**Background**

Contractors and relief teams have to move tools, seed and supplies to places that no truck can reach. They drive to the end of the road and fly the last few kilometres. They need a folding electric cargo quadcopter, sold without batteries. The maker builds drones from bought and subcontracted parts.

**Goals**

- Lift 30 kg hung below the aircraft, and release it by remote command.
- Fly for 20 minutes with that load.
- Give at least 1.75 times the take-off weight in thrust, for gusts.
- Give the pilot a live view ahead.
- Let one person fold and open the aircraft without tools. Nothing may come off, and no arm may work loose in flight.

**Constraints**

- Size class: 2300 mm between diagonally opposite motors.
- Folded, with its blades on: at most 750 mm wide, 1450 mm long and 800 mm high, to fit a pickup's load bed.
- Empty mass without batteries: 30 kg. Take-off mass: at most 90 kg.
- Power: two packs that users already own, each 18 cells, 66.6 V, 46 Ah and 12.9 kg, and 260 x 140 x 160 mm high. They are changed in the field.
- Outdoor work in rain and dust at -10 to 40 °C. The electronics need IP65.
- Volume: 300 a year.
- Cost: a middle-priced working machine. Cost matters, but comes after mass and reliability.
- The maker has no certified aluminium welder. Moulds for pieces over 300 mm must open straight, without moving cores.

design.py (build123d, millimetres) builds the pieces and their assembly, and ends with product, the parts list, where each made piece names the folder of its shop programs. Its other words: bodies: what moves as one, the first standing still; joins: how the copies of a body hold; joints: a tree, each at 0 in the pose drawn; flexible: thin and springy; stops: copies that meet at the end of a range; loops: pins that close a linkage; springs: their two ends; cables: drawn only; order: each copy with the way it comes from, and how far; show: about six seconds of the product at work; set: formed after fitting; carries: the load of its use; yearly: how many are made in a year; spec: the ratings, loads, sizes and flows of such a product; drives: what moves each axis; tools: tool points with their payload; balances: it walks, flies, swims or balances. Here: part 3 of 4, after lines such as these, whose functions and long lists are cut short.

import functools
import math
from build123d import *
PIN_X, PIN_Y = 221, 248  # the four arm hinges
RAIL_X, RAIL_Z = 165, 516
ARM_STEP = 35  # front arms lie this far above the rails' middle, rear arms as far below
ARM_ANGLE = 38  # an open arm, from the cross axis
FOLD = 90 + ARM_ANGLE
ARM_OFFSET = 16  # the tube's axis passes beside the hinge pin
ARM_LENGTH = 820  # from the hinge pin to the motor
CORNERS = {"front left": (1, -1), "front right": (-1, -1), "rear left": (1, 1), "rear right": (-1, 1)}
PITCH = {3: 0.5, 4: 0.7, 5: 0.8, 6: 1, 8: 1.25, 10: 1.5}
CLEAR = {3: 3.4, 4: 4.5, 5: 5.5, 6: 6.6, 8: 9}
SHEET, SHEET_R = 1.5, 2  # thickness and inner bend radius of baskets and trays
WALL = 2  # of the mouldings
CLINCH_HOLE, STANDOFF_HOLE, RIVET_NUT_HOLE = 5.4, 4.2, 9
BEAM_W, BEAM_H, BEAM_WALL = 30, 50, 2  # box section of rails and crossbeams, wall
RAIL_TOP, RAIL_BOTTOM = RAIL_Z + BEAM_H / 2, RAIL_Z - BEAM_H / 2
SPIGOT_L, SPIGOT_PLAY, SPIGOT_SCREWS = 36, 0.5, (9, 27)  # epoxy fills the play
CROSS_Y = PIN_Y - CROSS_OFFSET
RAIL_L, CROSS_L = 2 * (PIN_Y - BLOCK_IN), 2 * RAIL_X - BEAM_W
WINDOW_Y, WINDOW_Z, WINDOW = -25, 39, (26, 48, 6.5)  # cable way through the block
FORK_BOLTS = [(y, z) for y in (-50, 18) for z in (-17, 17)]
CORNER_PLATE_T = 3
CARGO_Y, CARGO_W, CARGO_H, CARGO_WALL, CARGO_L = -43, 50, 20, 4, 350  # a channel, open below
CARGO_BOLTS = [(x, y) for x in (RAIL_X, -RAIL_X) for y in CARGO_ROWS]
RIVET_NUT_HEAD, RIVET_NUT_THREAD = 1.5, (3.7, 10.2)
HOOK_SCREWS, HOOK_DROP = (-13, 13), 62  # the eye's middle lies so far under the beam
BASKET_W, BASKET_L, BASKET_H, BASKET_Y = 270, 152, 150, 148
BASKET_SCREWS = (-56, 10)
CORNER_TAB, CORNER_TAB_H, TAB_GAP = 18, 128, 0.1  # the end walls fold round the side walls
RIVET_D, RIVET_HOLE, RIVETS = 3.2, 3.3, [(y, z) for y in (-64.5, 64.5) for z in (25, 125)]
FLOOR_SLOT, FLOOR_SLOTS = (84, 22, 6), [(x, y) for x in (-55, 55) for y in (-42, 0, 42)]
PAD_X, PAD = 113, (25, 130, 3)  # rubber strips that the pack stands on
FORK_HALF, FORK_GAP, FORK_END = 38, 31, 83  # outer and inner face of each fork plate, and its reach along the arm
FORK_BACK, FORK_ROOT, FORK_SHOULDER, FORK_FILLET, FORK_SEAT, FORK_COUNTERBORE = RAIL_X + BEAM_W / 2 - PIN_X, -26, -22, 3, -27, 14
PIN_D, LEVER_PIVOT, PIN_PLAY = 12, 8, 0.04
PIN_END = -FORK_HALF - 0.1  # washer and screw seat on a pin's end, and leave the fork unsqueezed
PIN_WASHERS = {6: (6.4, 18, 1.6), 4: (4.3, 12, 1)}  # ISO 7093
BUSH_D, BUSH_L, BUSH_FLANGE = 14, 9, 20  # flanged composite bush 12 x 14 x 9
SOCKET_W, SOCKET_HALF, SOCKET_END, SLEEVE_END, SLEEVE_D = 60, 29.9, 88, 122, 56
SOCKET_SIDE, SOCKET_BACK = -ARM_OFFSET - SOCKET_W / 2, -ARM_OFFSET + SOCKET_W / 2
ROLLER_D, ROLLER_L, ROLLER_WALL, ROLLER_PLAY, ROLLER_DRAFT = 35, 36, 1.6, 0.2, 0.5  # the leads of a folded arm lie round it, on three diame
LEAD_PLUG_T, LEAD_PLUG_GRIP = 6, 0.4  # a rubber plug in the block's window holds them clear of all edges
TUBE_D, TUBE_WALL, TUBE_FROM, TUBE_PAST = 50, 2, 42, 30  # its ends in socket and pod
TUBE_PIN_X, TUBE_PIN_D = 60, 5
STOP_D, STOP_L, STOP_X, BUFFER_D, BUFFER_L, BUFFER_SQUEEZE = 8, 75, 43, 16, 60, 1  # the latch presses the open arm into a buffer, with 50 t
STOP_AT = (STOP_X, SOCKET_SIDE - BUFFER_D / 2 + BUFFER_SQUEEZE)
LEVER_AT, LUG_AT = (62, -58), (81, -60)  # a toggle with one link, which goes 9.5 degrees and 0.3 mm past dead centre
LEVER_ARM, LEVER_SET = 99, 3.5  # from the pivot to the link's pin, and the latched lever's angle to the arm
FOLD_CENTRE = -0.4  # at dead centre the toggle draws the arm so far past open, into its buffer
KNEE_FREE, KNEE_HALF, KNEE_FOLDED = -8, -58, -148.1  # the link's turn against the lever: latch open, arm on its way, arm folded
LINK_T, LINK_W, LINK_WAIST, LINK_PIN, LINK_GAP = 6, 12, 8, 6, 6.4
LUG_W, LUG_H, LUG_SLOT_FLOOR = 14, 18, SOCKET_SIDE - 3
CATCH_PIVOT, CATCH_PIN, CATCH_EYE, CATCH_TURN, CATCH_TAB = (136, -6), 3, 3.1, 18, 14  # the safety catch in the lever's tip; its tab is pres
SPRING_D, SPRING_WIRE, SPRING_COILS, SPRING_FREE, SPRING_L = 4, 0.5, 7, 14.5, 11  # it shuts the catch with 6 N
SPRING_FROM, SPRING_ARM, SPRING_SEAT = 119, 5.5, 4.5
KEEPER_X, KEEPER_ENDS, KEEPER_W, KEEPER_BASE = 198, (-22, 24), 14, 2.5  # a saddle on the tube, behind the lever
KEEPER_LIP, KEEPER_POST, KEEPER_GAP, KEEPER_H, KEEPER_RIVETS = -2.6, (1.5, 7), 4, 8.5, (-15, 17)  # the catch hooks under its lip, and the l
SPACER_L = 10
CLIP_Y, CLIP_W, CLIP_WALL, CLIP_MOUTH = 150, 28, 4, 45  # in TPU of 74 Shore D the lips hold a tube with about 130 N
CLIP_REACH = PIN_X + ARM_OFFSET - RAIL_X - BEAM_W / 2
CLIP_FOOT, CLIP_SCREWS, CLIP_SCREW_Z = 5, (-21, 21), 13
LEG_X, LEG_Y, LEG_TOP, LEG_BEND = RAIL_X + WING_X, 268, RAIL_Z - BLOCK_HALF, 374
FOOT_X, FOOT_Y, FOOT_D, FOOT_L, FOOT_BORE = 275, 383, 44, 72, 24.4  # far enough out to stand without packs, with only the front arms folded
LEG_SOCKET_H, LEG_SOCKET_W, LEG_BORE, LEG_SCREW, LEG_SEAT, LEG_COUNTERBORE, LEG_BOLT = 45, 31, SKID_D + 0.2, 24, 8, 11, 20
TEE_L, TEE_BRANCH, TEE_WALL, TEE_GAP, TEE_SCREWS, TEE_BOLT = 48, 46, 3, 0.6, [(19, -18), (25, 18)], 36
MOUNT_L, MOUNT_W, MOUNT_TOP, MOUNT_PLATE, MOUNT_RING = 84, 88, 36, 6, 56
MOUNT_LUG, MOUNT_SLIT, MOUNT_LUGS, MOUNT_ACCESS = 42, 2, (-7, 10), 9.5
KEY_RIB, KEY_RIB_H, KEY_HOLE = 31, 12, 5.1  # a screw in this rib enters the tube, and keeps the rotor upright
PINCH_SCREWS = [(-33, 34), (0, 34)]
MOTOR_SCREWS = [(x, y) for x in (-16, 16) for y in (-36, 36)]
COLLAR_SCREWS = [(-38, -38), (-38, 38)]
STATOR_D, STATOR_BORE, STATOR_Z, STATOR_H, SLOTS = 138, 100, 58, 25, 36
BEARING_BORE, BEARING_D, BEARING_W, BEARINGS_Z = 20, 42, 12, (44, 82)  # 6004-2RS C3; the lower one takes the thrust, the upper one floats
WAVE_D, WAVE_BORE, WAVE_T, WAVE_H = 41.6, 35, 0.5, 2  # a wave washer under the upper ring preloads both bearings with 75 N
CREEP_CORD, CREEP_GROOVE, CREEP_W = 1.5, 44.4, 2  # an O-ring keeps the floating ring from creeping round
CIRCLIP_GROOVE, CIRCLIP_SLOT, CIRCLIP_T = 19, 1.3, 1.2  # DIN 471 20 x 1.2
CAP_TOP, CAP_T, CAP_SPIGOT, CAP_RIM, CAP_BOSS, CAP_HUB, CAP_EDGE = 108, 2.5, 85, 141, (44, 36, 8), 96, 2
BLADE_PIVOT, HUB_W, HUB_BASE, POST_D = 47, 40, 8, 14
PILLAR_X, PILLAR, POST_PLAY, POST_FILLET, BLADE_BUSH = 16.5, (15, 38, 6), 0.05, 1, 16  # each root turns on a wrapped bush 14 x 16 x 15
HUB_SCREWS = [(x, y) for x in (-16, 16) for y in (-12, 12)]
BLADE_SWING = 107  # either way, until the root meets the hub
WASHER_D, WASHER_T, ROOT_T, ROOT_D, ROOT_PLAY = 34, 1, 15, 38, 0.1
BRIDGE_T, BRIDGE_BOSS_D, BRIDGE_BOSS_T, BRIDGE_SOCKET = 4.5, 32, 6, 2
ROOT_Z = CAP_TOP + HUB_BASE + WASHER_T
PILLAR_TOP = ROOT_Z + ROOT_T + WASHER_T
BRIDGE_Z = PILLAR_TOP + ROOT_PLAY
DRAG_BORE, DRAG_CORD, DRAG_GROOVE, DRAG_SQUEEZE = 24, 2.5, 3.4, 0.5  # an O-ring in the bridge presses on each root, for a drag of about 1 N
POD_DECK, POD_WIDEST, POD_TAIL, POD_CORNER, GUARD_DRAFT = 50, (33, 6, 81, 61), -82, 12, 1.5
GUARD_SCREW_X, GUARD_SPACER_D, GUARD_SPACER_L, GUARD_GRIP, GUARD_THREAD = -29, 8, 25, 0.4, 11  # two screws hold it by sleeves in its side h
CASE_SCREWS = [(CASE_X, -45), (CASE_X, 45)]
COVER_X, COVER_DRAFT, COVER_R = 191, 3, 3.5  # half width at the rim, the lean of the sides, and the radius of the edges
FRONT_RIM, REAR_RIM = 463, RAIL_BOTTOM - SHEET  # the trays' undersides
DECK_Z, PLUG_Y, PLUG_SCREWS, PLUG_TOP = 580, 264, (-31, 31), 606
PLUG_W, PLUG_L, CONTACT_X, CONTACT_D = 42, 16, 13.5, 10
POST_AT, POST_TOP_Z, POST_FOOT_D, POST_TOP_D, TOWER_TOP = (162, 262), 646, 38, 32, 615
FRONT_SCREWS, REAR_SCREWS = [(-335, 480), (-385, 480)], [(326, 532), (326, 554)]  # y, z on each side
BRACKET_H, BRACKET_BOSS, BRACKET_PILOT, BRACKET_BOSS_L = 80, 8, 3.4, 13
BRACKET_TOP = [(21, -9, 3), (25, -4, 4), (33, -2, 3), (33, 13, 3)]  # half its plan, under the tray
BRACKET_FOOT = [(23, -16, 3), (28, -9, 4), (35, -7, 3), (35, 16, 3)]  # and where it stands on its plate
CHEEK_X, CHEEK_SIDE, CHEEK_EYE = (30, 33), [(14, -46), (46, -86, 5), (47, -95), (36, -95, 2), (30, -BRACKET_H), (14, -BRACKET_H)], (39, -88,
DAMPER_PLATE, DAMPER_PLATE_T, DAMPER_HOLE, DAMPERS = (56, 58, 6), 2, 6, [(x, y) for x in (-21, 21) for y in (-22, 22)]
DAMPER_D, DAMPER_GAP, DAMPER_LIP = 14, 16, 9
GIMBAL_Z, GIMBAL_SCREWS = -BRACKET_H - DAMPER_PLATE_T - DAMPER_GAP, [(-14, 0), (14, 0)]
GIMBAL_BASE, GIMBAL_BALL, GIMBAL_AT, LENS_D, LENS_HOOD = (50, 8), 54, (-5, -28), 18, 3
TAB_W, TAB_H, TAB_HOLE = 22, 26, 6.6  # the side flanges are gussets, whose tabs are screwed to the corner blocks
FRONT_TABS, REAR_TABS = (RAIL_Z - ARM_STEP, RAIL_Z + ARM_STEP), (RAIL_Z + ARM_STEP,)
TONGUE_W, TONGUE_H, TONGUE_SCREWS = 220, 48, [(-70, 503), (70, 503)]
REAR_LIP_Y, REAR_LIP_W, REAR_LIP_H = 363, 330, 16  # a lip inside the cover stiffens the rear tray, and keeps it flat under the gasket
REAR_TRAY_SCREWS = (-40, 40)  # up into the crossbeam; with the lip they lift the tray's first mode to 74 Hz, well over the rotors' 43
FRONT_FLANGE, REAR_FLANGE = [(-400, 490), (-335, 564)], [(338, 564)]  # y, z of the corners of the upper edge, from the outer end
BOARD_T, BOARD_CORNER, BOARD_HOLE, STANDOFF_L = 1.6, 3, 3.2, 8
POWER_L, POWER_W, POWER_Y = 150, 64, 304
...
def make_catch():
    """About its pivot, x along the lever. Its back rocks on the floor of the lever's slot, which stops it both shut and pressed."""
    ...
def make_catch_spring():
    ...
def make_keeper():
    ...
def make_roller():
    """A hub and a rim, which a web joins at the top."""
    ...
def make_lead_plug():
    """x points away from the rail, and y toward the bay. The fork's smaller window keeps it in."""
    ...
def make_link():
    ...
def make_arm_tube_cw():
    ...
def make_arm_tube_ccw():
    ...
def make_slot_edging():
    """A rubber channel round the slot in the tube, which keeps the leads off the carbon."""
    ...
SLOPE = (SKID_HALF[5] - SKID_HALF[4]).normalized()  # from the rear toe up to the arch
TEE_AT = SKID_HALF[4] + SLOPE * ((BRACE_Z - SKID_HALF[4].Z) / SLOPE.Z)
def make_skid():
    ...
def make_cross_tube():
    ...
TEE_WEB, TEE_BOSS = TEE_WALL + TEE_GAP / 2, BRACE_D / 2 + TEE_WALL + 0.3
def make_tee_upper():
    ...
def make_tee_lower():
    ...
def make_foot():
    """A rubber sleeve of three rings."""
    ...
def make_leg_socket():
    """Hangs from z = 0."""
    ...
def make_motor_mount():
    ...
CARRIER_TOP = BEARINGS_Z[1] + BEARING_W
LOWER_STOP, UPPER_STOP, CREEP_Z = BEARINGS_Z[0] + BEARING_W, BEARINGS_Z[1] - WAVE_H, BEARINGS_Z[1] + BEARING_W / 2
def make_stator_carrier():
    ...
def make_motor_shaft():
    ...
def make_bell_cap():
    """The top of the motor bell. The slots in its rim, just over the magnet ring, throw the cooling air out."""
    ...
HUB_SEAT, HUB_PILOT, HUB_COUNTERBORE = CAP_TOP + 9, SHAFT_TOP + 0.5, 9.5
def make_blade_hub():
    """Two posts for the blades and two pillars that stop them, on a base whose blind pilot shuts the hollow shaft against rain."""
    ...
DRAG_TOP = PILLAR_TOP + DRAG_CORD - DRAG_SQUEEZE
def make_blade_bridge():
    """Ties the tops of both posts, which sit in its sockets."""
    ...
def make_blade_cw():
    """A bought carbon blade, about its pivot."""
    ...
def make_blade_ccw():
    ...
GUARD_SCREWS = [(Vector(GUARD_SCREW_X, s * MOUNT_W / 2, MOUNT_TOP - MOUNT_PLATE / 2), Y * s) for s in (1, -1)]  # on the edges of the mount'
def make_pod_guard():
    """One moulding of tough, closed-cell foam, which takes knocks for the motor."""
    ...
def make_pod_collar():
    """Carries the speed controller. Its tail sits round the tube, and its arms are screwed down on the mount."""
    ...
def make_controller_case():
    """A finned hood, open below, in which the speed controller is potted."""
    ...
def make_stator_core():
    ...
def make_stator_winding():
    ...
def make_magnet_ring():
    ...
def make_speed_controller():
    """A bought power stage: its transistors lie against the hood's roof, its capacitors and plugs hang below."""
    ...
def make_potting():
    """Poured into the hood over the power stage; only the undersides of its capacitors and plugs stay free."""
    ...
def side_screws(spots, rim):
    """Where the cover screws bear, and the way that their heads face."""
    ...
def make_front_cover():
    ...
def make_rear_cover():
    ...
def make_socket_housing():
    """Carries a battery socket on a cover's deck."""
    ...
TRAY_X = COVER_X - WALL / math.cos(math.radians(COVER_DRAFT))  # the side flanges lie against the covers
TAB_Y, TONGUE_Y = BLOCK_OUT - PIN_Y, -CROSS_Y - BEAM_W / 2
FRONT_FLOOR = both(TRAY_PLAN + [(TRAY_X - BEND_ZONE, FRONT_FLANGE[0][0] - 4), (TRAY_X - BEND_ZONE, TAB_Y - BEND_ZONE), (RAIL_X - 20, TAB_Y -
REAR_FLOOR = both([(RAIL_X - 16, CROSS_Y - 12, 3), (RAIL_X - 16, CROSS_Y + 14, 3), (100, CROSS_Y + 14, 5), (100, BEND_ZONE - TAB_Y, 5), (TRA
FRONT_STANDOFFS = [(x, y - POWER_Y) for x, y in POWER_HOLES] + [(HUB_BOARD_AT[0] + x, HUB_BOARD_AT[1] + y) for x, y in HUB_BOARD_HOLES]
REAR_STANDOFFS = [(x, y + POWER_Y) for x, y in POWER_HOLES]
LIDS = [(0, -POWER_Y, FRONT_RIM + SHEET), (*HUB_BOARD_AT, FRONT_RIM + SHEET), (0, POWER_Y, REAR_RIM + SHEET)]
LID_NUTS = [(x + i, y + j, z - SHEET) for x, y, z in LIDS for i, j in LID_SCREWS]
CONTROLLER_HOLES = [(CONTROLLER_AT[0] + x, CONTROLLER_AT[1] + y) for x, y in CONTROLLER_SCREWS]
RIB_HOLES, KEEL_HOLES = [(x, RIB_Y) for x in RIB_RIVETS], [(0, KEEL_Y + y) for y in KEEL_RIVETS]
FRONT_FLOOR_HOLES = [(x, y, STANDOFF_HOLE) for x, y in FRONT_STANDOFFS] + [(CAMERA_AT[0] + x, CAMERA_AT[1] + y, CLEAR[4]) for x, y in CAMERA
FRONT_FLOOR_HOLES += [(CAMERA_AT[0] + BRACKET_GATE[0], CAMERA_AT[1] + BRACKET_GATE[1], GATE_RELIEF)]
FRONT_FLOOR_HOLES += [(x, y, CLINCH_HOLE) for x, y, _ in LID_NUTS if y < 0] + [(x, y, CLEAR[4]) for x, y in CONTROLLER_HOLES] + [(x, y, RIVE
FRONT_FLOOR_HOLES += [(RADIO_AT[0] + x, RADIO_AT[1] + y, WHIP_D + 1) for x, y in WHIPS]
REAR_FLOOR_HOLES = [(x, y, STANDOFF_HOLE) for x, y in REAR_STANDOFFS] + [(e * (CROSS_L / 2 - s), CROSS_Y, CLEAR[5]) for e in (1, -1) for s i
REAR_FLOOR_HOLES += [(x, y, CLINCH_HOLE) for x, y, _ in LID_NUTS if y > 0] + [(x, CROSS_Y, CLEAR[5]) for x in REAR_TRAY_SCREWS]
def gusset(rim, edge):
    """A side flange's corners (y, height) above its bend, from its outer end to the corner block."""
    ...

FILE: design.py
def tray(rim, floor, holes, edge, tabs, screws):
    corners, sy = gusset(rim, edge), math.copysign(1, edge[0][0])
    (start, _), (end, high) = corners[0], corners[-2]
    pad([floor], rim, rim + SHEET)
    for s in (1, -1):
        side = Plane((s * TRAY_X, 0, rim), Y * s, Vector(s, 0, LEAN))
        add(flange((s * TRAY_X, (start + end) / 2, rim), X * s, abs(end - start), high, 90 + COVER_DRAFT) & slab([(s * y, h or -SHEET) for y, h in corners], -10, 10, side))
        add([flange((0, 0, 0), X, TAB_W, TAB_H).moved(Plane((s * (TRAY_X - (z - rim) * LEAN), -sy * TAB_Y, z), Y * -sy, -side.z_dir).location) for z in tabs])
        drill([(s * LEG_X, -sy * TAB_Y, z) for z in tabs], Y * sy, TAB_HOLE, SHEET)
    pad([disc(*hole) for hole in holes], rim, rim + SHEET, mode=CUT)
    add([rod(at, -way, CLINCH_HOLE, WALL + 2 * SHEET) for at, way in side_screws(screws, rim)], mode=CUT)


def make_front_tray():
    with BuildPart() as part:
        tray(FRONT_RIM, FRONT_FLOOR, FRONT_FLOOR_HOLES, FRONT_FLANGE, FRONT_TABS, FRONT_SCREWS)
        add(flange((0, TONGUE_Y, FRONT_RIM), Y, TONGUE_W, TONGUE_H))
        drill([(x, TONGUE_Y, z) for x, z in TONGUE_SCREWS], -Y, CLEAR[4], SHEET)
    return part.part


def make_rear_tray():
    with BuildPart() as part:
        tray(REAR_RIM, REAR_FLOOR, REAR_FLOOR_HOLES, REAR_FLANGE, REAR_TABS, REAR_SCREWS)
        add(flange((0, REAR_LIP_Y, REAR_RIM), Y, REAR_LIP_W, REAR_LIP_H))
    return part.part


def stiffener_holes(high, rivets):
    return [((x, 0, -high / 2), Z, RIVET_HOLE, 2 * RIB_WALL) for x in rivets]


def make_tray_rib():
    return drilled_box(RIB_W, RIB_H, RIB_L, stiffener_holes(RIB_H, RIB_RIVETS), RIB_WALL)


def make_tray_keel():
    return drilled_box(RIB_W, RIB_W, KEEL_L, stiffener_holes(RIB_W, KEEL_RIVETS), RIB_WALL)


LID_TOP = LID_H + LID_WALL
POWER_LID_HOLES = [(x + LEAD_OFFSET, s * POWER_ROW, POWER_GLAND[0]) for x in POWER_COLUMNS.values() for s in (1, -1)] + [(*POWER_PLUG, SIGNAL_GLAND[0])]
HUB_LID_HOLES = [(x, y, SIGNAL_GLAND[0]) for x, y in HUB_PLUGS.values()]


def lid_body(wall=0):
    """The room under a lid, or with a wall its outside; the tray lies on z = 0."""
    with BuildPart() as body:
        top = inset(pane(0, 0, *LID_ROOM), -wall)
        extrude(outline(inset(top, -(LID_H + wall - GASKET_GAP) * math.tan(math.radians(LID_DRAFT)))).moved(Pos(0, 0, GASKET_GAP)), LID_H + wall - GASKET_GAP, Z, taper=LID_DRAFT)
        fillet(body.edges().group_by(Axis.Z)[-1], 0.8 + wall)
    return body.part


def lid_moulding():
    """One moulding serves all three boards."""
    skin, room = lid_body(LID_WALL), lid_body()
    with BuildPart() as lid:
        add(skin)
        pad([pane(0, 0, *LID_FLANGE)], GASKET_GAP, GASKET_GAP + LID_FLANGE_T)
        fillet(lid.faces().filter_by(Plane.XY).sort_by(Axis.Z)[1].inner_wires()[0].edges(), LID_FLANGE_T / 2)
        pad([disc(x, y, LID_BOSS) for x, y in LID_SCREWS], 0, GASKET_GAP)
        add(room, mode=CUT)
        drill([(x, y, 0) for x, y in LID_SCREWS], Z, CLEAR[4], GASKET_GAP + LID_FLANGE_T)
    return lid.part


def drilled_lid(holes):
    moulding = lid_moulding()
    with BuildPart() as lid:
        add(moulding)
        pad([disc(*hole) for hole in holes], LID_H, LID_TOP, mode=CUT)
    return lid.part


def make_power_lid():
    return drilled_lid(POWER_LID_HOLES)


def make_hub_lid():
    return drilled_lid(HUB_LID_HOLES)


GASKET_OUTSIDE = pane(0, 0, *GASKET)
GASKET_INSIDE = inset(GASKET_OUTSIDE, GASKET_W)


def make_gasket():
    with BuildPart() as gasket:
        pad([GASKET_OUTSIDE], 0, GASKET_T)
        pad([GASKET_INSIDE], 0, GASKET_T, mode=CUT)
    return gasket.part


def bare_board(length, width, holes):
    with BuildPart() as board:
        pad([pane(0, 0, length, width, BOARD_CORNER)], 0, BOARD_T)
        drill([(x, y, 0) for x, y in holes], Z, BOARD_HOLE, BOARD_T)
    return board.part


def make_power_board():
    blank = bare_board(POWER_L, POWER_W, POWER_HOLES)
    with BuildPart() as board:
        add(blank)
        drill([(x + i, s * POWER_ROW + j, 0) for x in POWER_COLUMNS.values() for s in (1, -1) for i, j in TERMINAL_PINS], Z, TERMINAL_HOLE, BOARD_T)
    return board.part


def make_hub_board():
    return bare_board(HUB_BOARD_L, HUB_BOARD_W, HUB_BOARD_HOLES)


def make_motor_fuse():
    with BuildPart() as fuse:
        pad([pane(0, 0, *MOTOR_FUSE[:2])], 0, MOTOR_FUSE[2])
    return fuse.part


def make_flight_controller():
    with BuildPart() as unit:
        pad([pane(0, 0, 76, 50, 5)], 0, 16)
        pad([pane(0, y, 68, 2) for y in range(-18, 19, 6)], 16, 20)
        pad([pane(0, 8, 36, 8)], 38, 42, SIDE)
        drill([(x, y, 0) for x, y in CONTROLLER_SCREWS], Z, 4, 9)
    return unit.part


def make_radio():
    with BuildPart() as unit:
        pad([pane(0, 0, 64, 44, 4)], 0, 16)
        pad([pane(0, 7, 24, 7)], -32, -36, SIDE)
        add([rod((x, y, 0), -Z, WHIP_D, WHIP_L, WHIP_D - 2) for x, y in WHIPS])
    return unit.part


def make_antenna():
    """Hangs from z = 0 in a post of the rear cover."""
    with BuildPart() as unit:
        turn([(0, 0), (11, 0), (12.5, -2), (12.5, -28), (4, -28), (4, -36), (0, -36)])
    return unit.part


@functools.cache
def bracket_body(wall=0):
    """The camera's post as a solid, or with a wall the room in it, which is open below."""
    post = stack((-BRACKET_H, inset(both(BRACKET_FOOT), wall)), (-wall, inset(both(BRACKET_TOP), wall)))
    return post.fillet(1.25 * WALL - 0.8 * wall, post.edges().group_by(Axis.Z)[-1])


def bracket_moulding():
    """Hangs from z = 0 under the nose: a hollow post on the upper damper plate, with a cheek behind each side."""
    skin, room, (inner, outer), low = bracket_body(), bracket_body(WALL), CHEEK_X, CHEEK_SIDE[2][1]
    cheeks = [slab(CHEEK_SIDE, -50, 50, SIDE) & slab([(s * inner, low), (s * outer, low), (s * (outer - 0.6), -45), (s * (inner + 0.6), -45)], -50, 0, END) for s in (1, -1)]
    with BuildPart() as bracket:
        add([skin, *cheeks])
        pad([pane(0, 0, *DAMPER_PLATE)], -BRACKET_H, DAMPER_PLATE_T - BRACKET_H)
        add(room.cut(*(rod((x, y, 0), -Z, BRACKET_BOSS, BRACKET_BOSS_L, BRACKET_BOSS - 0.5) for x, y in CAMERA_SCREWS)), mode=CUT)
        add([rod((x, y, 0), -Z, BRACKET_PILOT + 0.1, BRACKET_BOSS_L, BRACKET_PILOT - 0.2) for x, y in CAMERA_SCREWS], mode=CUT)
        drill([(0, 0, 0)], -Z, CAMERA_PLUG, WALL)
        drill([(x, y, -BRACKET_H) for x, y in DAMPERS], Z, DAMPER_HOLE, DAMPER_PLATE_T)
    return bracket.part


def make_camera_bracket():
    moulding = bracket_moulding()
    with BuildPart() as bracket:
        add(moulding)
        pad([disc(*CHEEK_EYE)], -CHEEK_X[1], CHEEK_X[1], SIDE, CUT)
    return bracket.part


def make_damper_plate():
    """Carries the camera, and hangs in the four dampers."""
    with BuildPart() as plate:
        pad([pane(0, 0, *DAMPER_PLATE)], 0, DAMPER_PLATE_T)
        drill([(x, y, 0) for x, y in DAMPERS], Z, DAMPER_HOLE, DAMPER_PLATE_T)
        drill([(x, y, 0) for x, y in GIMBAL_SCREWS], Z, CLEAR[4], DAMPER_PLATE_T)
    return plate.part


def make_damper():
    """A hollow silicone ball, whose ends are buttoned into both plates."""
    inner, outer, neck, lip = DAMPER_GAP / 2, DAMPER_GAP / 2 + DAMPER_PLATE_T, DAMPER_HOLE / 2, DAMPER_LIP / 2
    with BuildPart() as ball:
        turn(both([(1.5, outer + 1.5), (lip, outer + 1.5, 0.7), (lip, outer), (neck, outer), (neck, inner), (lip, inner), (lip, inner - 1.5), (DAMPER_D / 2, inner / 2, 5)], 1))
    return ball.part


def make_camera():
    """A bought gimbal camera; hangs from z = 0."""
    centre = Vector(0, *GIMBAL_AT)
    with BuildPart() as unit:
        with Locations(centre):
            Sphere(GIMBAL_BALL / 2)
        pad([disc(0, 0, GIMBAL_BASE[0])], 0, -GIMBAL_BASE[1])
        add(rod(centre, -Y, LENS_D + 2 * LENS_HOOD, GIMBAL_BALL / 2 + 0.5))
        drill([centre - Y * (GIMBAL_BALL / 2 - LENS_HOOD)], -Y, LENS_D, 2 * LENS_HOOD)
        drill([(x, y, 0) for x, y in GIMBAL_SCREWS], -Z, 4, GIMBAL_BASE[1] - 1)
    return unit.part


def make_release_hook():
    """A bought electric release; hangs from z = 0."""
    with BuildPart() as unit:
        pad([both([(17, 0), (17, -44, 4)])], -22, 22, SIDE)
        pad([both([(17, -40), (17, -HOOK_DROP - 18, 16)])], -5, 5, SIDE)
        pad([disc(0, -HOOK_DROP, 22)], -5, 5, SIDE, CUT)
        drill([(x, 0, 0) for x in HOOK_SCREWS], -Z, 6, 14)
    return unit.part


def make_battery_socket():
    """Two power contacts and four signal contacts; its face lies at z = 0. Its collar lies under the housing's top, and its foot just over the deck."""
    foot = DECK_Z - PLUG_TOP + 0.2
    with BuildPart() as unit:
        pad([pane(0, 0, PLUG_W - 0.2, PLUG_L - 0.2, 3)], 0, foot)
        pad([pane(0, 0, PLUG_W + 10, PLUG_L + 9, 3)], foot, foot + 2)
        pad([pane(0, 0, PLUG_W + 4, PLUG_L + 3, 3)], -WALL, -WALL - 2)
        drill([(s * CONTACT_X, 0, 0) for s in (1, -1)], -Z, CONTACT_D, 16)
        drill([(x, y, 0) for x in (-2.5, 2.5) for y in (-2.5, 2.5)], -Z, 2, 8)
    return unit.part


# ======== Standard parts ========
def hexagon(flats):
    return [swung((flats / math.sqrt(3), 0), 60 * k) for k in range(6)]


@functools.cache
def screw(kind, d, length):
    """ISO 4762 ("cap"), ISO 7380 ("button") or a pan-head tapping screw; the head bears on z = 0."""
    r = d / 2
    if kind == "cap":
        head, high, key = {4: 7, 5: 8.5, 6: 10, 8: 13}[d] / 2, d, {4: 3, 5: 4, 6: 5, 8: 6}[d]
        crown = [(head, 0.9 * high), (0.9 * head, high)]
    else:
        head, high, key = (0.95 * d, 0.55 * d, 0.6 * d) if kind == "button" else (0.95 * d, 0.83 * d, 0.5 * d)
        crown = [(head, 0.15 * high), (0.88 * head, 0.45 * high), (0.45 * head, high)]
    tip = [(0.1 * d, -length), (r, 0.8 * d - length)] if kind == "tapping" else [(r - 0.4, -length), (r, 0.4 - length)]
    with BuildPart() as part:
        turn([(0, -length), *tip, (r, 0), (head, 0), *crown, (0, high)])
        pad([hexagon(key)], high, 0.45 * high, mode=CUT)
    return part.part


@functools.cache
def nut(d, flats, high, collar=0):
    with BuildPart() as part:
        pad([hexagon(flats)], 0, high)
        if collar:
            pad([disc(0, 0, 0.92 * flats)], high, high + collar)
        drill([(0, 0, 0)], Z, d, high + collar)
    return part.part


@functools.cache
def sleeve(bore, *steps):
    """A round part with a bore, from steps (diameter, from z, to z)."""
    with BuildPart() as part:
        for d, start, end in steps:
            pad([disc(0, 0, d)], start, end)
        if bore:
            drill([(0, 0, -200)], Z, bore, 400)
    return part.part


def clinch_nut():
    return sleeve(4, (CLINCH_HOLE, -0.9, 0), (7.9, 0, 2))


def spring_pin(d, length):
    """As it sits in its hole; free, it is 4% thicker."""
    return sleeve(0.56 * d, (d, 0, length))


def washer(bore, d, thick):
    return sleeve(bore, (d, 0, thick))


def grommet(hole, bore, outside):
    """The sheet's upper face lies on z = 0."""
    with BuildPart() as ring:
        with Locations((0, 0, GROMMET_LIP / 2), (0, 0, -SHEET - GROMMET_LIP / 2)):
            Cylinder(outside / 2, GROMMET_LIP)
        fillet(ring.edges(), 0.4 * GROMMET_LIP)
        pad([disc(0, 0, hole)], -SHEET, 0)
        drill([(0, 0, GROMMET_LIP)], -Z, bore, SHEET + 2 * GROMMET_LIP)
        fillet(ring.edges().filter_by(GeomType.CIRCLE).filter_by(lambda e: abs(e.radius - bore / 2) < 0.01), 0.2 * GROMMET_LIP)
    return ring.part


def o_ring(bore, cord):
    with BuildPart() as ring:
        Torus((bore + cord) / 2, cord / 2)
    return ring.part


def make_wave_washer():
    """Three waves, at its working height; free, it is 4 high."""
    wave, angles = (WAVE_H - WAVE_T) / 2, [math.radians(a) for a in range(0, 360, 10)]
    edge = lambda r: Edge.make_spline([(r * math.cos(a), r * math.sin(a), wave + wave * math.cos(3 * a)) for a in angles], periodic=True)
    with BuildPart() as spring:
        extrude(Face.make_surface_from_curves(edge(WAVE_BORE / 2), edge(WAVE_D / 2)), amount=WAVE_T, dir=Z)
    return spring.part


def blind_rivet(grip):
    """A blind rivet as set; its head bears on z = 0."""
    r = RIVET_D / 2
    with BuildPart() as rivet:
        turn([(0, 1.3), (1.4, 1.3), (3.35, 0.45), (3.35, 0), (r, 0), (r, -grip), (2.3, -grip), (2.3, -grip - 1.5), (r, -grip - 4), (0, -grip - 4)])
    return rivet.part


def make_rivet_nut():
    """As set in the wall of a rail, whose face lies on z = 0."""
    with BuildPart() as part:
        add(sleeve(6, (13, -RIVET_NUT_HEAD, 0), (RIVET_NUT_HOLE, 0, RIVET_NUT_THREAD[1]), (12, BEAM_WALL, BEAM_WALL + 1.7)))
        pad([disc(0, 0, 7.2)], -RIVET_NUT_HEAD, RIVET_NUT_THREAD[0], mode=CUT)
    return part.part


def make_circlip():
    inner = CIRCLIP_GROOVE / 2
    with BuildPart() as ring:
        pad([disc(0, 0.5, CIRCLIP_GROOVE + 4.2), *(pane(s * 3.8, -inner - 0.5, 4, 5.5, 1) for s in (1, -1))], 0, CIRCLIP_T)
        pad([disc(0, 0, CIRCLIP_GROOVE), pane(0, -inner, 3.6, 12), *(disc(s * 3.8, -inner - 1.4, 2) for s in (1, -1))], 0, CIRCLIP_T, mode=CUT)
    return ring.part


# ======== Where everything stands ========
class Corner:
    """The places of one corner of the aircraft. Pieces that are alike above and below are turned over for the other hand."""

    def __init__(self, name):
        self.name, self.index = name, list(CORNERS).index(name)
        self.sx, self.sy = CORNERS[name]
        self.hand = -self.sx * self.sy  # 1: folds anticlockwise, and its rotor turns clockwise
        self.sense = "CW" if self.hand > 0 else "CCW"
        self.block = Plane((self.sx * RAIL_X, self.sy * PIN_Y, RAIL_Z), X * self.sx, Z * self.hand).location
        self.fork = Plane((self.sx * PIN_X, self.sy * PIN_Y, RAIL_Z - self.sy * ARM_STEP), X * self.sx, Z * self.hand).location
        self.hinge = self.fork * Rot(0, 0, -ARM_ANGLE)
        self.out, self.aside = self.at(1, 0) - self.at(0, 0), self.at(0, -1) - self.at(0, 0)
        self.lever = self.hinge * Pos(*LEVER_AT) * Rot(0, 0, LEVER_SET)
        self.tube = Plane(self.at(0, -ARM_OFFSET), self.out, Z).location
        self.pod = self.tube * Pos(ARM_LENGTH, 0, 0)
        self.rotor = self.pod * Rot(0, 0, 90)
        self.blades = [self.rotor * Rot(0, 0, a) * Pos(BLADE_PIVOT, 0, 0) for a in (0, 180)]
        self.leg = Vector(self.sx * LEG_X, self.sy * LEG_Y, LEG_TOP)
        self.clip = Plane((self.sx * (PIN_X + ARM_OFFSET), self.sy * CLIP_Y, RAIL_Z + self.sy * ARM_STEP), X * self.sx, Z * self.sy).location
        slope = Vector(self.sx * SLOPE.X, self.sy * SLOPE.Y, SLOPE.Z)
        self.tee_up = (X * -self.sx).cross(slope).normalized()
        self.tee = Plane((self.sx * TEE_AT.X, self.sy * TEE_AT.Y, TEE_AT.Z), X * -self.sx, self.tee_up).location

    def at(self, x, y, z=0):
        """A point along the open arm, from the hinge pin; z is upward."""
        return (self.hinge * Pos(x, y)).position + Z * z

    def by(self, x, y, z=0):
        """A point of the fork, from the hinge pin; z is upward."""
        return (self.fork * Pos(x, y)).position + Z * z

    def in_pod(self, x, y, z):
        return (self.pod * Pos(x, y, z)).position

    def own(self, *names):
        """This corner's copies of the pieces named."""
        each = lambda name: len(PLACES[name]) // len(CORNERS)
        copies = lambda name: [f"{name}-{self.index * each(name) + k + 1}" for k in range(each(name))] if name in PLACES else [f"{name} {self.sense}-{self.index // 2 + 1}"]
        return [copy for name in names for copy in copies(name)]

    def blade(self, k):
        return f"Blade {self.sense}-{self.index // 2 * 2 + k + 1}"


corners = [Corner(name) for name in CORNERS]
DOWN = Rot(180, 0, 0)
cover_seats = side_screws(FRONT_SCREWS, FRONT_RIM) + side_screws(REAR_SCREWS, REAR_RIM)
spigot_spots = lambda c: [(c.block * Pos(x, y)).position for x, y in SPIGOT_HOLES]
baskets = [Plane((0, sy * BASKET_Y, RAIL_TOP + SHEET - BASKET_H), X * sy, Z).location for sy in (-1, 1)]
standoffs = [(x, y, FRONT_RIM) for x, y in FRONT_STANDOFFS] + [(x, y, REAR_RIM) for x, y in REAR_STANDOFFS]
power_boards = [Pos(0, -POWER_Y, FRONT_RIM + STANDOFF_L), Pos(0, POWER_Y, REAR_RIM + STANDOFF_L) * Rot(0, 0, 180)]
hub_board = Pos(*HUB_BOARD_AT, FRONT_RIM + STANDOFF_L)
camera = Pos(*CAMERA_AT, FRONT_RIM)
lids = [Pos(at) * Rot(0, 0, 180 * (at[1] > 0)) for at in LIDS]
gland_holes = [(lid * Pos(x, y, LID_TOP), d) for lid, holes in zip(lids, (POWER_LID_HOLES, HUB_LID_HOLES, POWER_LID_HOLES)) for x, y, d in holes]
CARGO_TOP = RAIL_BOTTOM - RIVET_NUT_HEAD
LINK_SET = math.degrees(math.atan2(KNEE_AT[1] - LUG_AT[1], KNEE_AT[0] - LUG_AT[0]))

PLACES = {
    "Side rail": [Pos(s * RAIL_X, 0, RAIL_Z) * Rot(0, 0, 90) for s in (1, -1)],
    "Crossbeam": [Pos(0, -CROSS_Y, RAIL_Z), Pos(0, CROSS_Y, RAIL_Z) * Rot(0, 0, 180)],
    "Corner block": [c.block for c in corners],
    "Corner plate": [Pos(c.sx * RAIL_X, c.sy * (RAIL_L - SPIGOT_L) / 2, RAIL_TOP + SHEET) for c in corners],
    "Corner plate screw, thread lock": [Pos(p.X, p.Y, RAIL_TOP + SHEET + CORNER_PLATE_T) for c in corners for p in spigot_spots(c)[:2]],
    "Upper frame screw, thread lock": [Pos(p.X, p.Y, RAIL_TOP) for c in corners for p in spigot_spots(c)[2:]],
    "Lower frame screw, thread lock": [Pos(p.X, p.Y, RAIL_BOTTOM - SHEET * (k > 1 and c.sy > 0)) * DOWN for c in corners for k, p in enumerate(spigot_spots(c))],
    "Lead plug": [Plane((c.by(FORK_BACK - LEAD_PLUG_T / 2, WINDOW_Y, c.sy * (ARM_STEP - WINDOW_Z))), Z * -c.sy, -X).location for c in corners],
    "Hinge fork": [c.fork for c in corners],
    "Fork screw, thread lock": [seat(c.by(FORK_SEAT, y, z), X * c.sx) for c in corners for y, z in FORK_BOLTS],
    "Stop post": [Pos(c.at(*STOP_AT, -STOP_L / 2)) for c in corners],
    "Stop buffer": [Pos(c.at(*STOP_AT, -BUFFER_L / 2)) for c in corners],
    "Stowage clip": [c.clip for c in corners],
    "Clip screw": [c.clip * seat((CLIP_FOOT - CLIP_REACH, y, CLIP_SCREW_Z - ARM_STEP), X) for c in corners for y in CLIP_SCREWS],
    "Rivet nut": [Pos(x, CARGO_Y + y, RAIL_BOTTOM) for x, y in CARGO_BOLTS],
    "Cargo beam": [Pos(0, CARGO_Y, CARGO_TOP) * DOWN],
    "Cargo beam screw, thread lock": [Pos(x, CARGO_Y + y, CARGO_TOP - CARGO_WALL) * DOWN for x, y in CARGO_BOLTS],
    "Release hook": [Pos(0, CARGO_Y, CARGO_TOP - CARGO_WALL)],
    "Hook screw, thread lock": [Pos(x, CARGO_Y, CARGO_TOP) for x in HOOK_SCREWS],
    "Battery basket": baskets,
    "Basket rivet": [b * seat((s * (BASKET_W / 2 - SHEET), y, z), X * -s) for b in baskets for s in (1, -1) for y, z in RIVETS],
    "Basket screw": [b * Pos(s * RAIL_X, y, BASKET_H) for b in baskets for s in (1, -1) for y in BASKET_SCREWS],
    "Pack strap": [b * Pos(x, 0, 0) for b in baskets for x, y in FLOOR_SLOTS if y > 0],
    "Pack pad": [b * Pos(s * PAD_X, 0, SHEET) for b in baskets for s in (1, -1)],
    "Leg socket": [Pos(c.leg) for c in corners],
    "Leg socket screw, thread lock": [seat(c.leg + Vector(0, s * LEG_SCREW, -LEG_SEAT), -Z) for c in corners for s in (1, -1)],
    "Skid": [Rot(0, 0, a) for a in (0, 180)],
    "Leg bolt": [seat(c.leg + Vector(c.sx * LEG_SOCKET_W / 2, 0, -LEG_BOLT), X * c.sx) for c in corners],
    "Leg nut": [seat(c.leg + Vector(-c.sx * LEG_SOCKET_W / 2, 0, -LEG_BOLT), X * -c.sx) for c in corners],
    "Foot": [seat((c.sx * FOOT_X, c.sy * FOOT_Y, FOOT_D / 2), Y) for c in corners],
    "Cross tube": [Plane((0, c.sy * TEE_AT.Y, TEE_AT.Z), X, c.tee_up).location for c in corners[::2]],
    "Tee upper half": [c.tee for c in corners],
    "Tee lower half": [c.tee for c in corners],
    "Tee screw": [c.tee * Pos(x, y, TEE_WEB) for c in corners for x, y in TEE_SCREWS],
    "Tee bolt": [c.tee * Pos(TEE_BOLT, 0, TEE_BOSS) for c in corners],
    "Tee nut": [c.tee * Pos(x, y, -z) * DOWN for c in corners for x, y, z in (*((x, y, TEE_WEB) for x, y in TEE_SCREWS), (TEE_BOLT, 0, TEE_BOSS))],
    "Front tray": [Location()],
    "Rear tray": [Location()],
    "Tray rib": [Pos(0, RIB_Y, FRONT_RIM + SHEET + RIB_H / 2)],
    "Tray keel": [Pos(0, KEEL_Y, FRONT_RIM - RIB_W / 2) * Rot(0, 0, 90) * DOWN],
    "Tray rivet": [Pos(x, y, FRONT_RIM) * DOWN for x, y in RIB_HOLES] + [Pos(x, y, FRONT_RIM + SHEET) for x, y in KEEL_HOLES],
    "Tray screw, thread lock": [seat((s * LEG_X, sy * (SHEET - TAB_Y), z), Y * sy) for sy, tabs in ((-1, FRONT_TABS), (1, REAR_TABS)) for s in (1, -1) for z in tabs],
    "Tongue screw": [seat((x, TONGUE_Y - SHEET, z), -Y) for x, z in TONGUE_SCREWS],
    "Rear tray screw": [Pos(x, CROSS_Y, REAR_RIM) * DOWN for x in REAR_TRAY_SCREWS],
    "Clinch nut": [seat(at - way * (WALL + SHEET), -way) for at, way in cover_seats],
    "Grommet": [Pos(*at, FRONT_RIM + SHEET) for at in (GROMMET_AT, CAMERA_AT)],
    "Standoff": [Pos(p) for p in standoffs],
    "Power board": power_boards,
    "Hub board": [hub_board],
    "Motor fuse": [board * Pos(s * MOTOR_FUSE_AT[0], MOTOR_FUSE_AT[1], BOARD_T) for board in power_boards for s in (1, -1)],
    "Board screw": [Pos(x, y, z + STANDOFF_L + BOARD_T) for x, y, z in standoffs],
    "Lid nut": [Pos(p) * DOWN for p in LID_NUTS],
    "Lid gasket": lids,
    "Power lid": lids[::2],
    "Hub lid": [lids[1]],
    "Power grommet": [place for place, d in gland_holes if d == POWER_GLAND[0]],
    "Signal grommet": [place for place, d in gland_holes if d == SIGNAL_GLAND[0]],
    "Lid screw": [Pos(x, y, z + SHEET + GASKET_GAP + LID_FLANGE_T) for x, y, z in LID_NUTS],
    "Flight controller": [Pos(*CONTROLLER_AT, FRONT_RIM + SHEET)],
    "Controller screw, thread lock": [Pos(x, y, FRONT_RIM) * DOWN for x, y in CONTROLLER_HOLES],
    "Radio": [Pos(*RADIO_AT, FRONT_RIM + SHEET)],
    "Camera bracket": [camera],
    "Bracket screw": [camera * Pos(x, y, SHEET) for x, y in CAMERA_SCREWS],
    "Damper plate": [camera * Pos(0, 0, GIMBAL_Z)],
    "Camera damper": [camera * Pos(x, y, GIMBAL_Z + DAMPER_PLATE_T + DAMPER_GAP / 2) for x, y in DAMPERS],
    "Camera": [camera * Pos(0, 0, GIMBAL_Z)],
    "Camera screw": [camera * Pos(x, y, GIMBAL_Z + DAMPER_PLATE_T) for x, y in GIMBAL_SCREWS],
    "Front cover": [Location()],

    "Rear cover": [Location()],
    "Cover screw": [seat(at, way) for at, way in cover_seats],
    "Socket housing": [Pos(0, s * PLUG_Y, DECK_Z) for s in (-1, 1)],
    "Battery socket": [Pos(0, s * PLUG_Y, PLUG_TOP) for s in (-1, 1)],
    "Housing screw": [Pos(x, s * PLUG_Y, DECK_Z - WALL) * DOWN for s in (-1, 1) for x in PLUG_SCREWS],
    "Satellite antenna": [Pos(s * POST_AT[0], POST_AT[1], POST_TOP_Z - WALL) for s in (1, -1)],
    "Hinge pin": [Pos(c.at(0, 0)) for c in corners],
    "Cable roller": [Pos(c.at(0, 0, -ROLLER_L / 2)) for c in corners],
    "Hinge washer": [seat(c.at(0, 0, PIN_END), -Z) for c in corners],
    "Hinge screw, thread lock": [seat(c.at(0, 0, PIN_END - PIN_WASHERS[6][2]), -Z) for c in corners],
    "Lever pin": [Pos(c.at(*LEVER_AT)) for c in corners],
    "Lever washer": [seat(c.at(*LEVER_AT, PIN_END), -Z) for c in corners],
    "Lever screw, thread lock": [seat(c.at(*LEVER_AT, PIN_END - PIN_WASHERS[4][2]), -Z) for c in corners],
    "Lever spacer": [seat(c.at(*LEVER_AT, s * FORK_GAP), -Z * s) for c in corners for s in (1, -1)],
    "Latch lever": [c.lever for c in corners],
    "Safety catch": [c.lever * Pos(*CATCH_PIVOT) for c in corners],
    "Catch pin": [Pos(c.at(*CATCH_AT, -LUG_H / 2)) for c in corners],
    "Catch spring": [c.lever * seat((SPRING_FROM, SPRING_Y, 0), X) for c in corners],
    "Catch keeper": [c.hinge * Pos(KEEPER_X, -ARM_OFFSET) for c in corners],
    "Keeper rivet": [seat(c.at(KEEPER_X + x, -ARM_OFFSET - TUBE_D / 2 - KEEPER_BASE), c.aside) for c in corners for x in KEEPER_RIVETS],
    "Knee pin": [Pos(c.at(*KNEE_AT, -LUG_H / 2)) for c in corners],
    "Latch link": [c.hinge * Pos(*LUG_AT) * Rot(0, 0, LINK_SET) for c in corners],
    "Lug pin": [Pos(c.at(*LUG_AT, -LUG_H / 2)) for c in corners],
    "Arm socket": [c.hinge for c in corners],
    "Hinge bush": [seat(c.at(0, 0, s * SOCKET_HALF), Z * s) for c in corners for s in (1, -1)],
    "Arm tube CW": [c.tube for c in corners if c.hand > 0],
    "Arm tube CCW": [c.tube for c in corners if c.hand < 0],
    "Slot edging": [c.tube for c in corners],
    "Tube pin": [seat(c.at(TUBE_PIN_X, SOCKET_SIDE), -c.aside) for c in corners],
    "Motor mount": [c.pod for c in corners],
    "Pinch screw, thread lock": [c.pod * Pos(x, y, MOUNT_LUGS[0]) * DOWN for c in corners for x, y in PINCH_SCREWS],
    "Key screw, thread lock": [c.pod * seat((0, -KEY_RIB, 0), -Y) for c in corners],
    "Pod collar": [c.pod for c in corners],
    "Collar screw": [c.pod * Pos(x, y, MOUNT_TOP + WALL) for c in corners for x, y in COLLAR_SCREWS],
    "Pod guard": [c.pod for c in corners],
    "Guard sleeve": [c.pod * seat(at, way) for c in corners for at, way in GUARD_SCREWS],
    "Guard screw": [c.pod * seat(at + way * GUARD_SPACER_L, way) for c in corners for at, way in GUARD_SCREWS],
    "Controller case": [c.pod for c in corners],
    "Case screw": [c.pod * Pos(x, y, POD_DECK - WALL) * DOWN for c in corners for x, y in CASE_SCREWS],
    "Speed controller": [c.pod for c in corners],
    "Potting": [c.pod for c in corners],
    "Stator carrier": [c.pod for c in corners],
    "Motor screw, thread lock": [c.pod * Pos(x, y, MOUNT_TOP - MOUNT_PLATE) * DOWN for c in corners for x, y in MOTOR_SCREWS],
    "Motor stator": [c.pod for c in corners],
    "Stator winding": [c.pod for c in corners],
    "Bearing outer ring": [c.pod * Pos(0, 0, z) for c in corners for z in BEARINGS_Z],
    "Wave washer": [c.pod * Pos(0, 0, UPPER_STOP) for c in corners],
    "Bearing O-ring": [c.pod * Pos(0, 0, CREEP_Z) for c in corners],
    "Bearing inner ring": [c.rotor * Pos(0, 0, z) for c in corners for z in BEARINGS_Z],
    "Motor shaft": [c.rotor for c in corners],
    "Shaft circlip": [c.rotor * Pos(0, 0, BEARINGS_Z[0] - CIRCLIP_SLOT) for c in corners],
    "Bearing shim": [c.rotor * Pos(0, 0, CARRIER_TOP) for c in corners],
    "Bell cap": [c.rotor for c in corners],
    "Motor rotor": [c.rotor for c in corners],
    "Blade hub": [c.rotor for c in corners],
    "Hub screw, thread lock": [c.rotor * Pos(x, y, HUB_SEAT) for c in corners for x, y in HUB_SCREWS],
    "Lower blade washer": [b * Pos(0, 0, ROOT_Z - WASHER_T) for c in corners for b in c.blades],
    "Upper blade washer": [b * Pos(0, 0, ROOT_Z + ROOT_T) for c in corners for b in c.blades],
    "Blade bridge": [c.rotor for c in corners],
    "Drag O-ring": [b * Pos(0, 0, (PILLAR_TOP + DRAG_TOP) / 2) for c in corners for b in c.blades],
    "Blade screw, thread lock": [b * Pos(0, 0, BRIDGE_Z + BRIDGE_BOSS_T) for c in corners for b in c.blades],
    "Blade bush": [b * Pos(0, 0, ROOT_Z) for c in corners for b in c.blades],
    "Blade CW": [b for c in corners if c.hand > 0 for b in c.blades],
    "Blade CCW": [b for c in corners if c.hand < 0 for b in c.blades],
}


def placed(name, piece):
    return [place * piece for place in PLACES[name]]


def every(*names):
    return [f"{name}-{k + 1}" for name in names for k in range(len(PLACES[name]))]


if __name__ == "__main__":
    assembly = Compound(children=[
        *placed("Side rail", make_side_rail()),  # Side rail
        *placed("Crossbeam", make_crossbeam()),  # Crossbeam
        *placed("Corner block", make_corner_block()),  # Corner block
        *placed("Corner plate", make_corner_plate()),  # Corner plate
        *placed("Corner plate screw, thread lock", screw("button", 5, 16)),  # Corner plate screw, thread lock
        *placed("Upper frame screw, thread lock", screw("button", 5, 12)),  # Upper frame screw, thread lock
        *placed("Lower frame screw, thread lock", screw("button", 5, 12)),  # Lower frame screw, thread lock
        *placed("Lead plug", make_lead_plug()),  # Lead plug
        *placed("Hinge fork", make_fork()),  # Hinge fork
        *placed("Fork screw, thread lock", screw("cap", 8, 30)),  # Fork screw, thread lock
        *placed("Stop post", spring_pin(STOP_D, STOP_L)),  # Stop post
        *placed("Stop buffer", sleeve(STOP_D - 0.4, (BUFFER_D, 0, BUFFER_L))),  # Stop buffer
        *placed("Stowage clip", make_clip()),  # Stowage clip
        *placed("Clip screw", screw("tapping", 4.2, 13)),  # Clip screw
        *placed("Rivet nut", make_rivet_nut()),  # Rivet nut
        *placed("Cargo beam", make_cargo_beam()),  # Cargo beam
        *placed("Cargo beam screw, thread lock", screw("cap", 6, 16)),  # Cargo beam screw, thread lock
        *placed("Release hook", make_release_hook()),  # Release hook
        *placed("Hook screw, thread lock", screw("cap", 6, 16)),  # Hook screw, thread lock
        *placed("Battery basket", make_basket()),  # Battery basket
        *placed("Basket rivet", blind_rivet(2 * SHEET + TAB_GAP)),  # Basket rivet
        *placed("Basket screw", screw("tapping", 4.2, 9.5)),  # Basket screw
        *placed("Pack strap", make_strap()),  # Pack strap
        *placed("Pack pad", make_pack_pad()),  # Pack pad
        *placed("Leg socket", make_leg_socket()),  # Leg socket
        *placed("Leg socket screw, thread lock", screw("cap", 6, 16)),  # Leg socket screw, thread lock
        *placed("Skid", make_skid()),  # Skid
        *placed("Leg bolt", screw("button", 5, 40)),  # Leg bolt
        *placed("Leg nut", nut(5, 8, 4.7, 1.5)),  # Leg nut
        *placed("Foot", make_foot()),  # Foot
        *placed("Cross tube", make_cross_tube()),  # Cross tube
        *placed("Tee upper half", make_tee_upper()),  # Tee upper half
        *placed("Tee lower half", make_tee_lower()),  # Tee lower half
        *placed("Tee screw", screw("cap", 4, 12)),  # Tee screw
        *placed("Tee bolt", screw("button", 4, 35)),  # Tee bolt
        *placed("Tee nut", nut(4, 7, 3.2, 1.8)),  # Tee nut
        *placed("Front tray", make_front_tray()),  # Front tray
        *placed("Rear tray", make_rear_tray()),  # Rear tray
        *placed("Tray rib", make_tray_rib()),  # Tray rib
        *placed("Tray keel", make_tray_keel()),  # Tray keel
        *placed("Tray rivet", blind_rivet(SHEET + RIB_WALL)),  # Tray rivet
        *placed("Tray screw, thread lock", screw("button", 5, 12)),  # Tray screw, thread lock
        *placed("Tongue screw", screw("tapping", 4.2, 9.5)),  # Tongue screw
        *placed("Rear tray screw", screw("tapping", 4.2, 9.5)),  # Rear tray screw
        *placed("Clinch nut", clinch_nut()),  # Clinch nut
        *placed("Grommet", grommet(GROMMET_HOLE, GROMMET_BORE, GROMMET_D)),  # Grommet
        *placed("Standoff", sleeve(3, (STANDOFF_HOLE, 0, STANDOFF_L))),  # Standoff
        *placed("Power board", make_power_board()),  # Power board
        *placed("Hub board", make_hub_board()),  # Hub board
        *placed("Motor fuse", make_motor_fuse()),  # Motor fuse
        *placed("Board screw", screw("button", 3, 6)),  # Board screw
        *placed("Lid nut", clinch_nut()),  # Lid nut
        *placed("Lid gasket", make_gasket()),  # Lid gasket
        *placed("Power lid", make_power_lid()),  # Power lid
        *placed("Hub lid", make_hub_lid()),  # Hub lid
        *placed("Power grommet", grommet(*POWER_GLAND)),  # Power grommet
        *placed("Signal grommet", grommet(*SIGNAL_GLAND)),  # Signal grommet
        *placed("Lid screw", screw("button", 4, 8)),  # Lid screw
        *placed("Flight controller", make_flight_controller()),  # Flight controller
        *placed("Controller screw, thread lock", screw("button", 4, 8)),  # Controller screw, thread lock
        *placed("Radio", make_radio()),  # Radio
        *placed("Camera bracket", make_camera_bracket()),  # Camera bracket
        *placed("Bracket screw", screw("tapping", 4.2, 13)),  # Bracket screw
        *placed("Damper plate", make_damper_plate()),  # Damper plate
        *placed("Camera damper", make_damper()),  # Camera damper
        *placed("Camera", make_camera()),  # Camera
        *placed("Camera screw", screw("button", 4, 8)),  # Camera screw
        *placed("Front cover", make_front_cover()),  # Front cover
        *placed("Rear cover", make_rear_cover()),  # Rear cover
        *placed("Cover screw", screw("button", 4, 8)),  # Cover screw
        *placed("Socket housing", make_socket_housing()),  # Socket housing
        *placed("Battery socket", make_battery_socket()),  # Battery socket
        *placed("Housing screw", screw("tapping", 2.9, 13)),  # Housing screw
        *placed("Satellite antenna", make_antenna()),  # Satellite antenna
        *placed("Hinge pin", make_hinge_pin()),  # Hinge pin
        *placed("Cable roller", make_roller()),  # Cable roller
        *placed("Hinge washer", washer(*PIN_WASHERS[6])),  # Hinge washer
        *placed("Hinge screw, thread lock", screw("button", 6, 12)),  # Hinge screw, thread lock
        *placed("Lever pin", make_lever_pin()),  # Lever pin
        *placed("Lever washer", washer(*PIN_WASHERS[4])),  # Lever washer
        *placed("Lever screw, thread lock", screw("button", 4, 8)),  # Lever screw, thread lock
        *placed("Lever spacer", sleeve(8.2, (13, 0, SPACER_L))),  # Lever spacer
        *placed("Latch lever", make_lever()),  # Latch lever
        *placed("Safety catch", make_catch()),  # Safety catch
        *placed("Catch pin", spring_pin(CATCH_PIN, LUG_H)),  # Catch pin
        *placed("Catch spring", make_catch_spring()),  # Catch spring
        *placed("Catch keeper", make_keeper()),  # Catch keeper
        *placed("Keeper rivet", blind_rivet(KEEPER_BASE + TUBE_WALL)),  # Keeper rivet
        *placed("Knee pin", spring_pin(LINK_PIN, LUG_H)),  # Knee pin
        *placed("Latch link", make_link()),  # Latch link
        *placed("Lug pin", spring_pin(LINK_PIN, LUG_H)),  # Lug pin
        *placed("Arm socket", make_arm_socket()),  # Arm socket
        *placed("Hinge bush", sleeve(PIN_D, (BUSH_D, 1 - BUSH_L, 0), (BUSH_FLANGE, 0, 1))),  # Hinge bush
        *placed("Arm tube CW", make_arm_tube_cw()),  # Arm tube CW
        *placed("Arm tube CCW", make_arm_tube_ccw()),  # Arm tube CCW
        *placed("Slot edging", make_slot_edging()),  # Slot edging
        *placed("Tube pin", spring_pin(TUBE_PIN_D, SOCKET_W)),  # Tube pin
        *placed("Motor mount", make_motor_mount()),  # Motor mount
        *placed("Pinch screw, thread lock", screw("cap", 5, 16)),  # Pinch screw, thread lock
        *placed("Key screw, thread lock", screw("button", 5, 8)),  # Key screw, thread lock
        *placed("Pod collar", make_pod_collar()),  # Pod collar
        *placed("Collar screw", screw("button", 4, 8)),  # Collar screw
        *placed("Pod guard", make_pod_guard()),  # Pod guard
        *placed("Guard sleeve", washer(4.3, GUARD_SPACER_D, GUARD_SPACER_L)),  # Guard sleeve
        *placed("Guard screw", screw("cap", 4, 35)),  # Guard screw
        *placed("Controller case", make_controller_case()),  # Controller case
        *placed("Case screw", screw("cap", 4, 10)),  # Case screw
        *placed("Speed controller", make_speed_controller()),  # Speed controller
        *placed("Potting", make_potting()),  # Potting
        *placed("Stator carrier", make_stator_carrier()),  # Stator carrier
        *placed("Motor screw, thread lock", screw("cap", 5, 14)),  # Motor screw, thread lock
        *placed("Motor stator", make_stator_core()),  # Motor stator
        *placed("Stator winding", make_stator_winding()),  # Stator winding
        *placed("Bearing outer ring", sleeve(27, (BEARING_D, 0, BEARING_W))),  # Bearing outer ring
        *placed("Wave washer", make_wave_washer()),  # Wave washer
        *placed("Bearing O-ring", o_ring(BEARING_D, CREEP_CORD)),  # Bearing O-ring
        *placed("Bearing inner ring", sleeve(BEARING_BORE, (27, 0, BEARING_W))),  # Bearing inner ring
        *placed("Motor shaft", make_motor_shaft()),  # Motor shaft
        *placed("Shaft circlip", make_circlip()),  # Shaft circlip
        *placed("Bearing shim", washer(BEARING_BORE + 0.1, 26, CAP_HUB - CARRIER_TOP)),  # Bearing shim
        *placed("Bell cap", make_bell_cap()),  # Bell cap
        *placed("Motor rotor", make_magnet_ring()),  # Motor rotor
        *placed("Blade hub", make_blade_hub()),  # Blade hub
        *placed("Hub screw, thread lock", screw("cap", 5, 20)),  # Hub screw, thread lock
        *placed("Lower blade washer", washer(POST_D + 2 * POST_FILLET, WASHER_D, WASHER_T)),  # Lower blade washer
        *placed("Upper blade washer", washer(POST_D, WASHER_D, WASHER_T)),  # Upper blade washer
        *placed("Blade bridge", make_blade_bridge()),  # Blade bridge
        *placed("Drag O-ring", o_ring(DRAG_BORE, DRAG_CORD)),  # Drag O-ring
        *placed("Blade screw, thread lock", screw("cap", 8, 25)),  # Blade screw, thread lock
        *placed("Blade bush", washer(POST_D, BLADE_BUSH, ROOT_T)),  # Blade bush
        *placed("Blade CW", make_blade_cw()),  # Blade CW
        *placed("Blade CCW", make_blade_ccw()),  # Blade CCW
    ])


# ======== The product ========
BLACK, COATED, PLASTIC, GREY, CARBON = "#303032 anodised aluminium", "#303032 paint", "#323234 plastic", "#858585 plastic", "#3c3c3e plastic"
ZINC_FLAKE, POLE_COLOURS = "#2a2a2c zinc flake steel", {1: "red", -1: "black"}
MOTOR = "frameless outrunner motor 138 x 25, 36 slots, 42 poles, 45 rpm/V, 75.6 V, 16 N m rated, 37 N m peak"
TOP_RPM = 2600  # 440 N and 24 N m a rotor: twice the weight of 90 kg, which hovers at 1850 rpm


def thread(d, start, end):
    return {"male": False, "d": d, "pitch": PITCH[d], "from": start, "to": end}


def put(copies, way=Z, travel=30):
    return {"put": copies, "from": way, "travel": travel}


def group(name, *steps):
    return {"group": name, "steps": list(steps)}


def first(copies):
    return {"put": copies}


def bodies_of(c):
    return {
        f"{c.name} arm": c.own("Arm socket", "Hinge bush", "Lug pin", "Arm tube", "Slot edging", "Tube pin", "Motor mount", "Pinch screw, thread lock", "Key screw, thread lock", "Pod collar", "Collar screw", "Pod guard", "Guard sleeve", "Guard screw", "Controller case",
                               "Case screw", "Speed controller", "Potting", "Stator carrier", "Motor screw, thread lock", "Motor stator", "Stator winding", "Bearing outer ring", "Wave washer", "Bearing O-ring", "Catch keeper", "Keeper rivet"),
        f"{c.name} lever": c.own("Latch lever", "Knee pin", "Catch pin", "Catch spring"),
        f"{c.name} catch": c.own("Safety catch"),
        f"{c.name} link": c.own("Latch link"),
        f"{c.name} rotor": c.own("Bell cap", "Motor rotor", "Motor shaft", "Bearing inner ring", "Bearing shim", "Shaft circlip", "Blade hub", "Hub screw, thread lock", "Lower blade washer", "Upper blade washer", "Blade bridge", "Drag O-ring", "Blade screw, thread lock"),
        **{f"{c.name} blade {k + 1}": [c.blade(k), c.own("Blade bush")[k]] for k in (0, 1)},
    }


def joins_of(c):
    pairs = [("Stop post", "Hinge fork", "press"), ("Stop buffer", "Stop post", "press"), ("Hinge bush", "Arm socket", "press"), ("Lug pin", "Arm socket", "press"), ("Knee pin", "Latch lever", "press"), ("Arm tube", "Arm socket", "glue"),
             ("Tube pin", "Arm socket", "press"), ("Motor mount", "Arm tube", "clamp"), ("Speed controller", "Controller case", "glue"), ("Motor stator", "Stator carrier", "glue"),
             ("Bearing inner ring", "Motor shaft", "press"), ("Motor shaft", "Bell cap", "press"), ("Motor rotor", "Bell cap", "press"), ("Lead plug", "Corner block", "press"),
             ("Catch pin", "Latch lever", "press"), ("Catch keeper", "Arm tube", "glue"), ("Keeper rivet", "Arm tube", "stake"),
             ("Shaft circlip", "Motor shaft", "snap"), ("Slot edging", "Arm tube", "snap"), ("Potting", "Controller case", "glue"), ("Guard sleeve", "Pod guard", "press")]
    singles = [[*c.own("Foot"), f"Skid-{1 + (c.sx < 0)}", "press"], [c.own("Bearing outer ring")[0], *c.own("Stator carrier"), "press"], *([c.own("Blade bush")[k], c.blade(k), "press"] for k in (0, 1))]
    return [[a, c.own(b)[0], how] for name, b, how in pairs for a in c.own(name)] + singles


def blades_in(*some):
    """Both blades laid back along the arm, their tips together and a little outboard."""
    return {f"{c.name} blade {k}": angle + 3 * c.hand for c in some for k, angle in ((1, 92), (2, -92))}


def joints_of(c):
    up, front = Z * c.hand, corners[c.index % 2]
    hinge = lambda name, on, moves, at, axis, **more: {"name": f"{c.name} {name}", "type": "hinge", "on": on and f"{c.name} {on}" or "frame", "moves": f"{c.name} {moves}", "at": at, "axis": axis, **more}
    before = {**blades_in(c, front), f"{front.name} catch": CATCH_TURN, f"{front.name} link": KNEE_FOLDED} if c.sy > 0 else blades_in(c)
    freed = {**before, f"{c.name} catch": CATCH_TURN}
    return [hinge("fold", "", "arm", c.at(0, 0), up, range=[FOLD_CENTRE, FOLD], after={**freed, f"{c.name} link": KNEE_FREE}),
            hinge("latch", "", "lever", c.at(*LEVER_AT), up),
            hinge("link", "lever", "link", c.at(*KNEE_AT), up, range=[KNEE_FOLDED, 0], after=freed),
            hinge("catch", "lever", "catch", c.at(*CATCH_AT), up, range=[0, CATCH_TURN]),
            hinge("rotor", "arm", "rotor", c.in_pod(0, 0, STATOR_Z), -up),
            *(hinge(f"blade {k + 1}", "rotor", f"blade {k + 1}", (c.blades[k] * Pos(0, 0, ROOT_Z)).position, Z, range=[-BLADE_SWING, BLADE_SWING], holds_by=[c.own("Upper blade washer")[k], c.blade(k)]) for k in (0, 1))]


def stops_of(c):
    stops = [("fold", FOLD_CENTRE, c.own("Arm socket", "Stop buffer")), ("fold", FOLD, c.own("Arm tube") + corners[c.index - 2].own("Stowage clip")), ("link", 0, c.own("Latch lever", "Catch keeper")),
             *(("catch", at, c.own("Safety catch", "Latch lever")) for at in (0, CATCH_TURN))]
    return [{"joint": f"{c.name} {joint}", "at": at, "between": between} for joint, at, between in stops]


def spring_of(c):
    ends = [(c.lever * Pos(SPRING_FROM + x, SPRING_Y)).position for x in (0, SPRING_L)]
    return {"copy": c.own("Catch spring")[0], "from": [f"{c.name} lever", ends[0]], "to": [f"{c.name} catch", ends[1]]}


def lid_of(copy):
    """The lid that a grommet sits in."""
    name, number = copy.split("-")
    at = PLACES[name][int(number) - 1].position
    return min(zip(("Power lid-1", "Hub lid-1", "Power lid-2"), LIDS), key=lambda lid: abs(lid[1][1] - at.Y))[0]
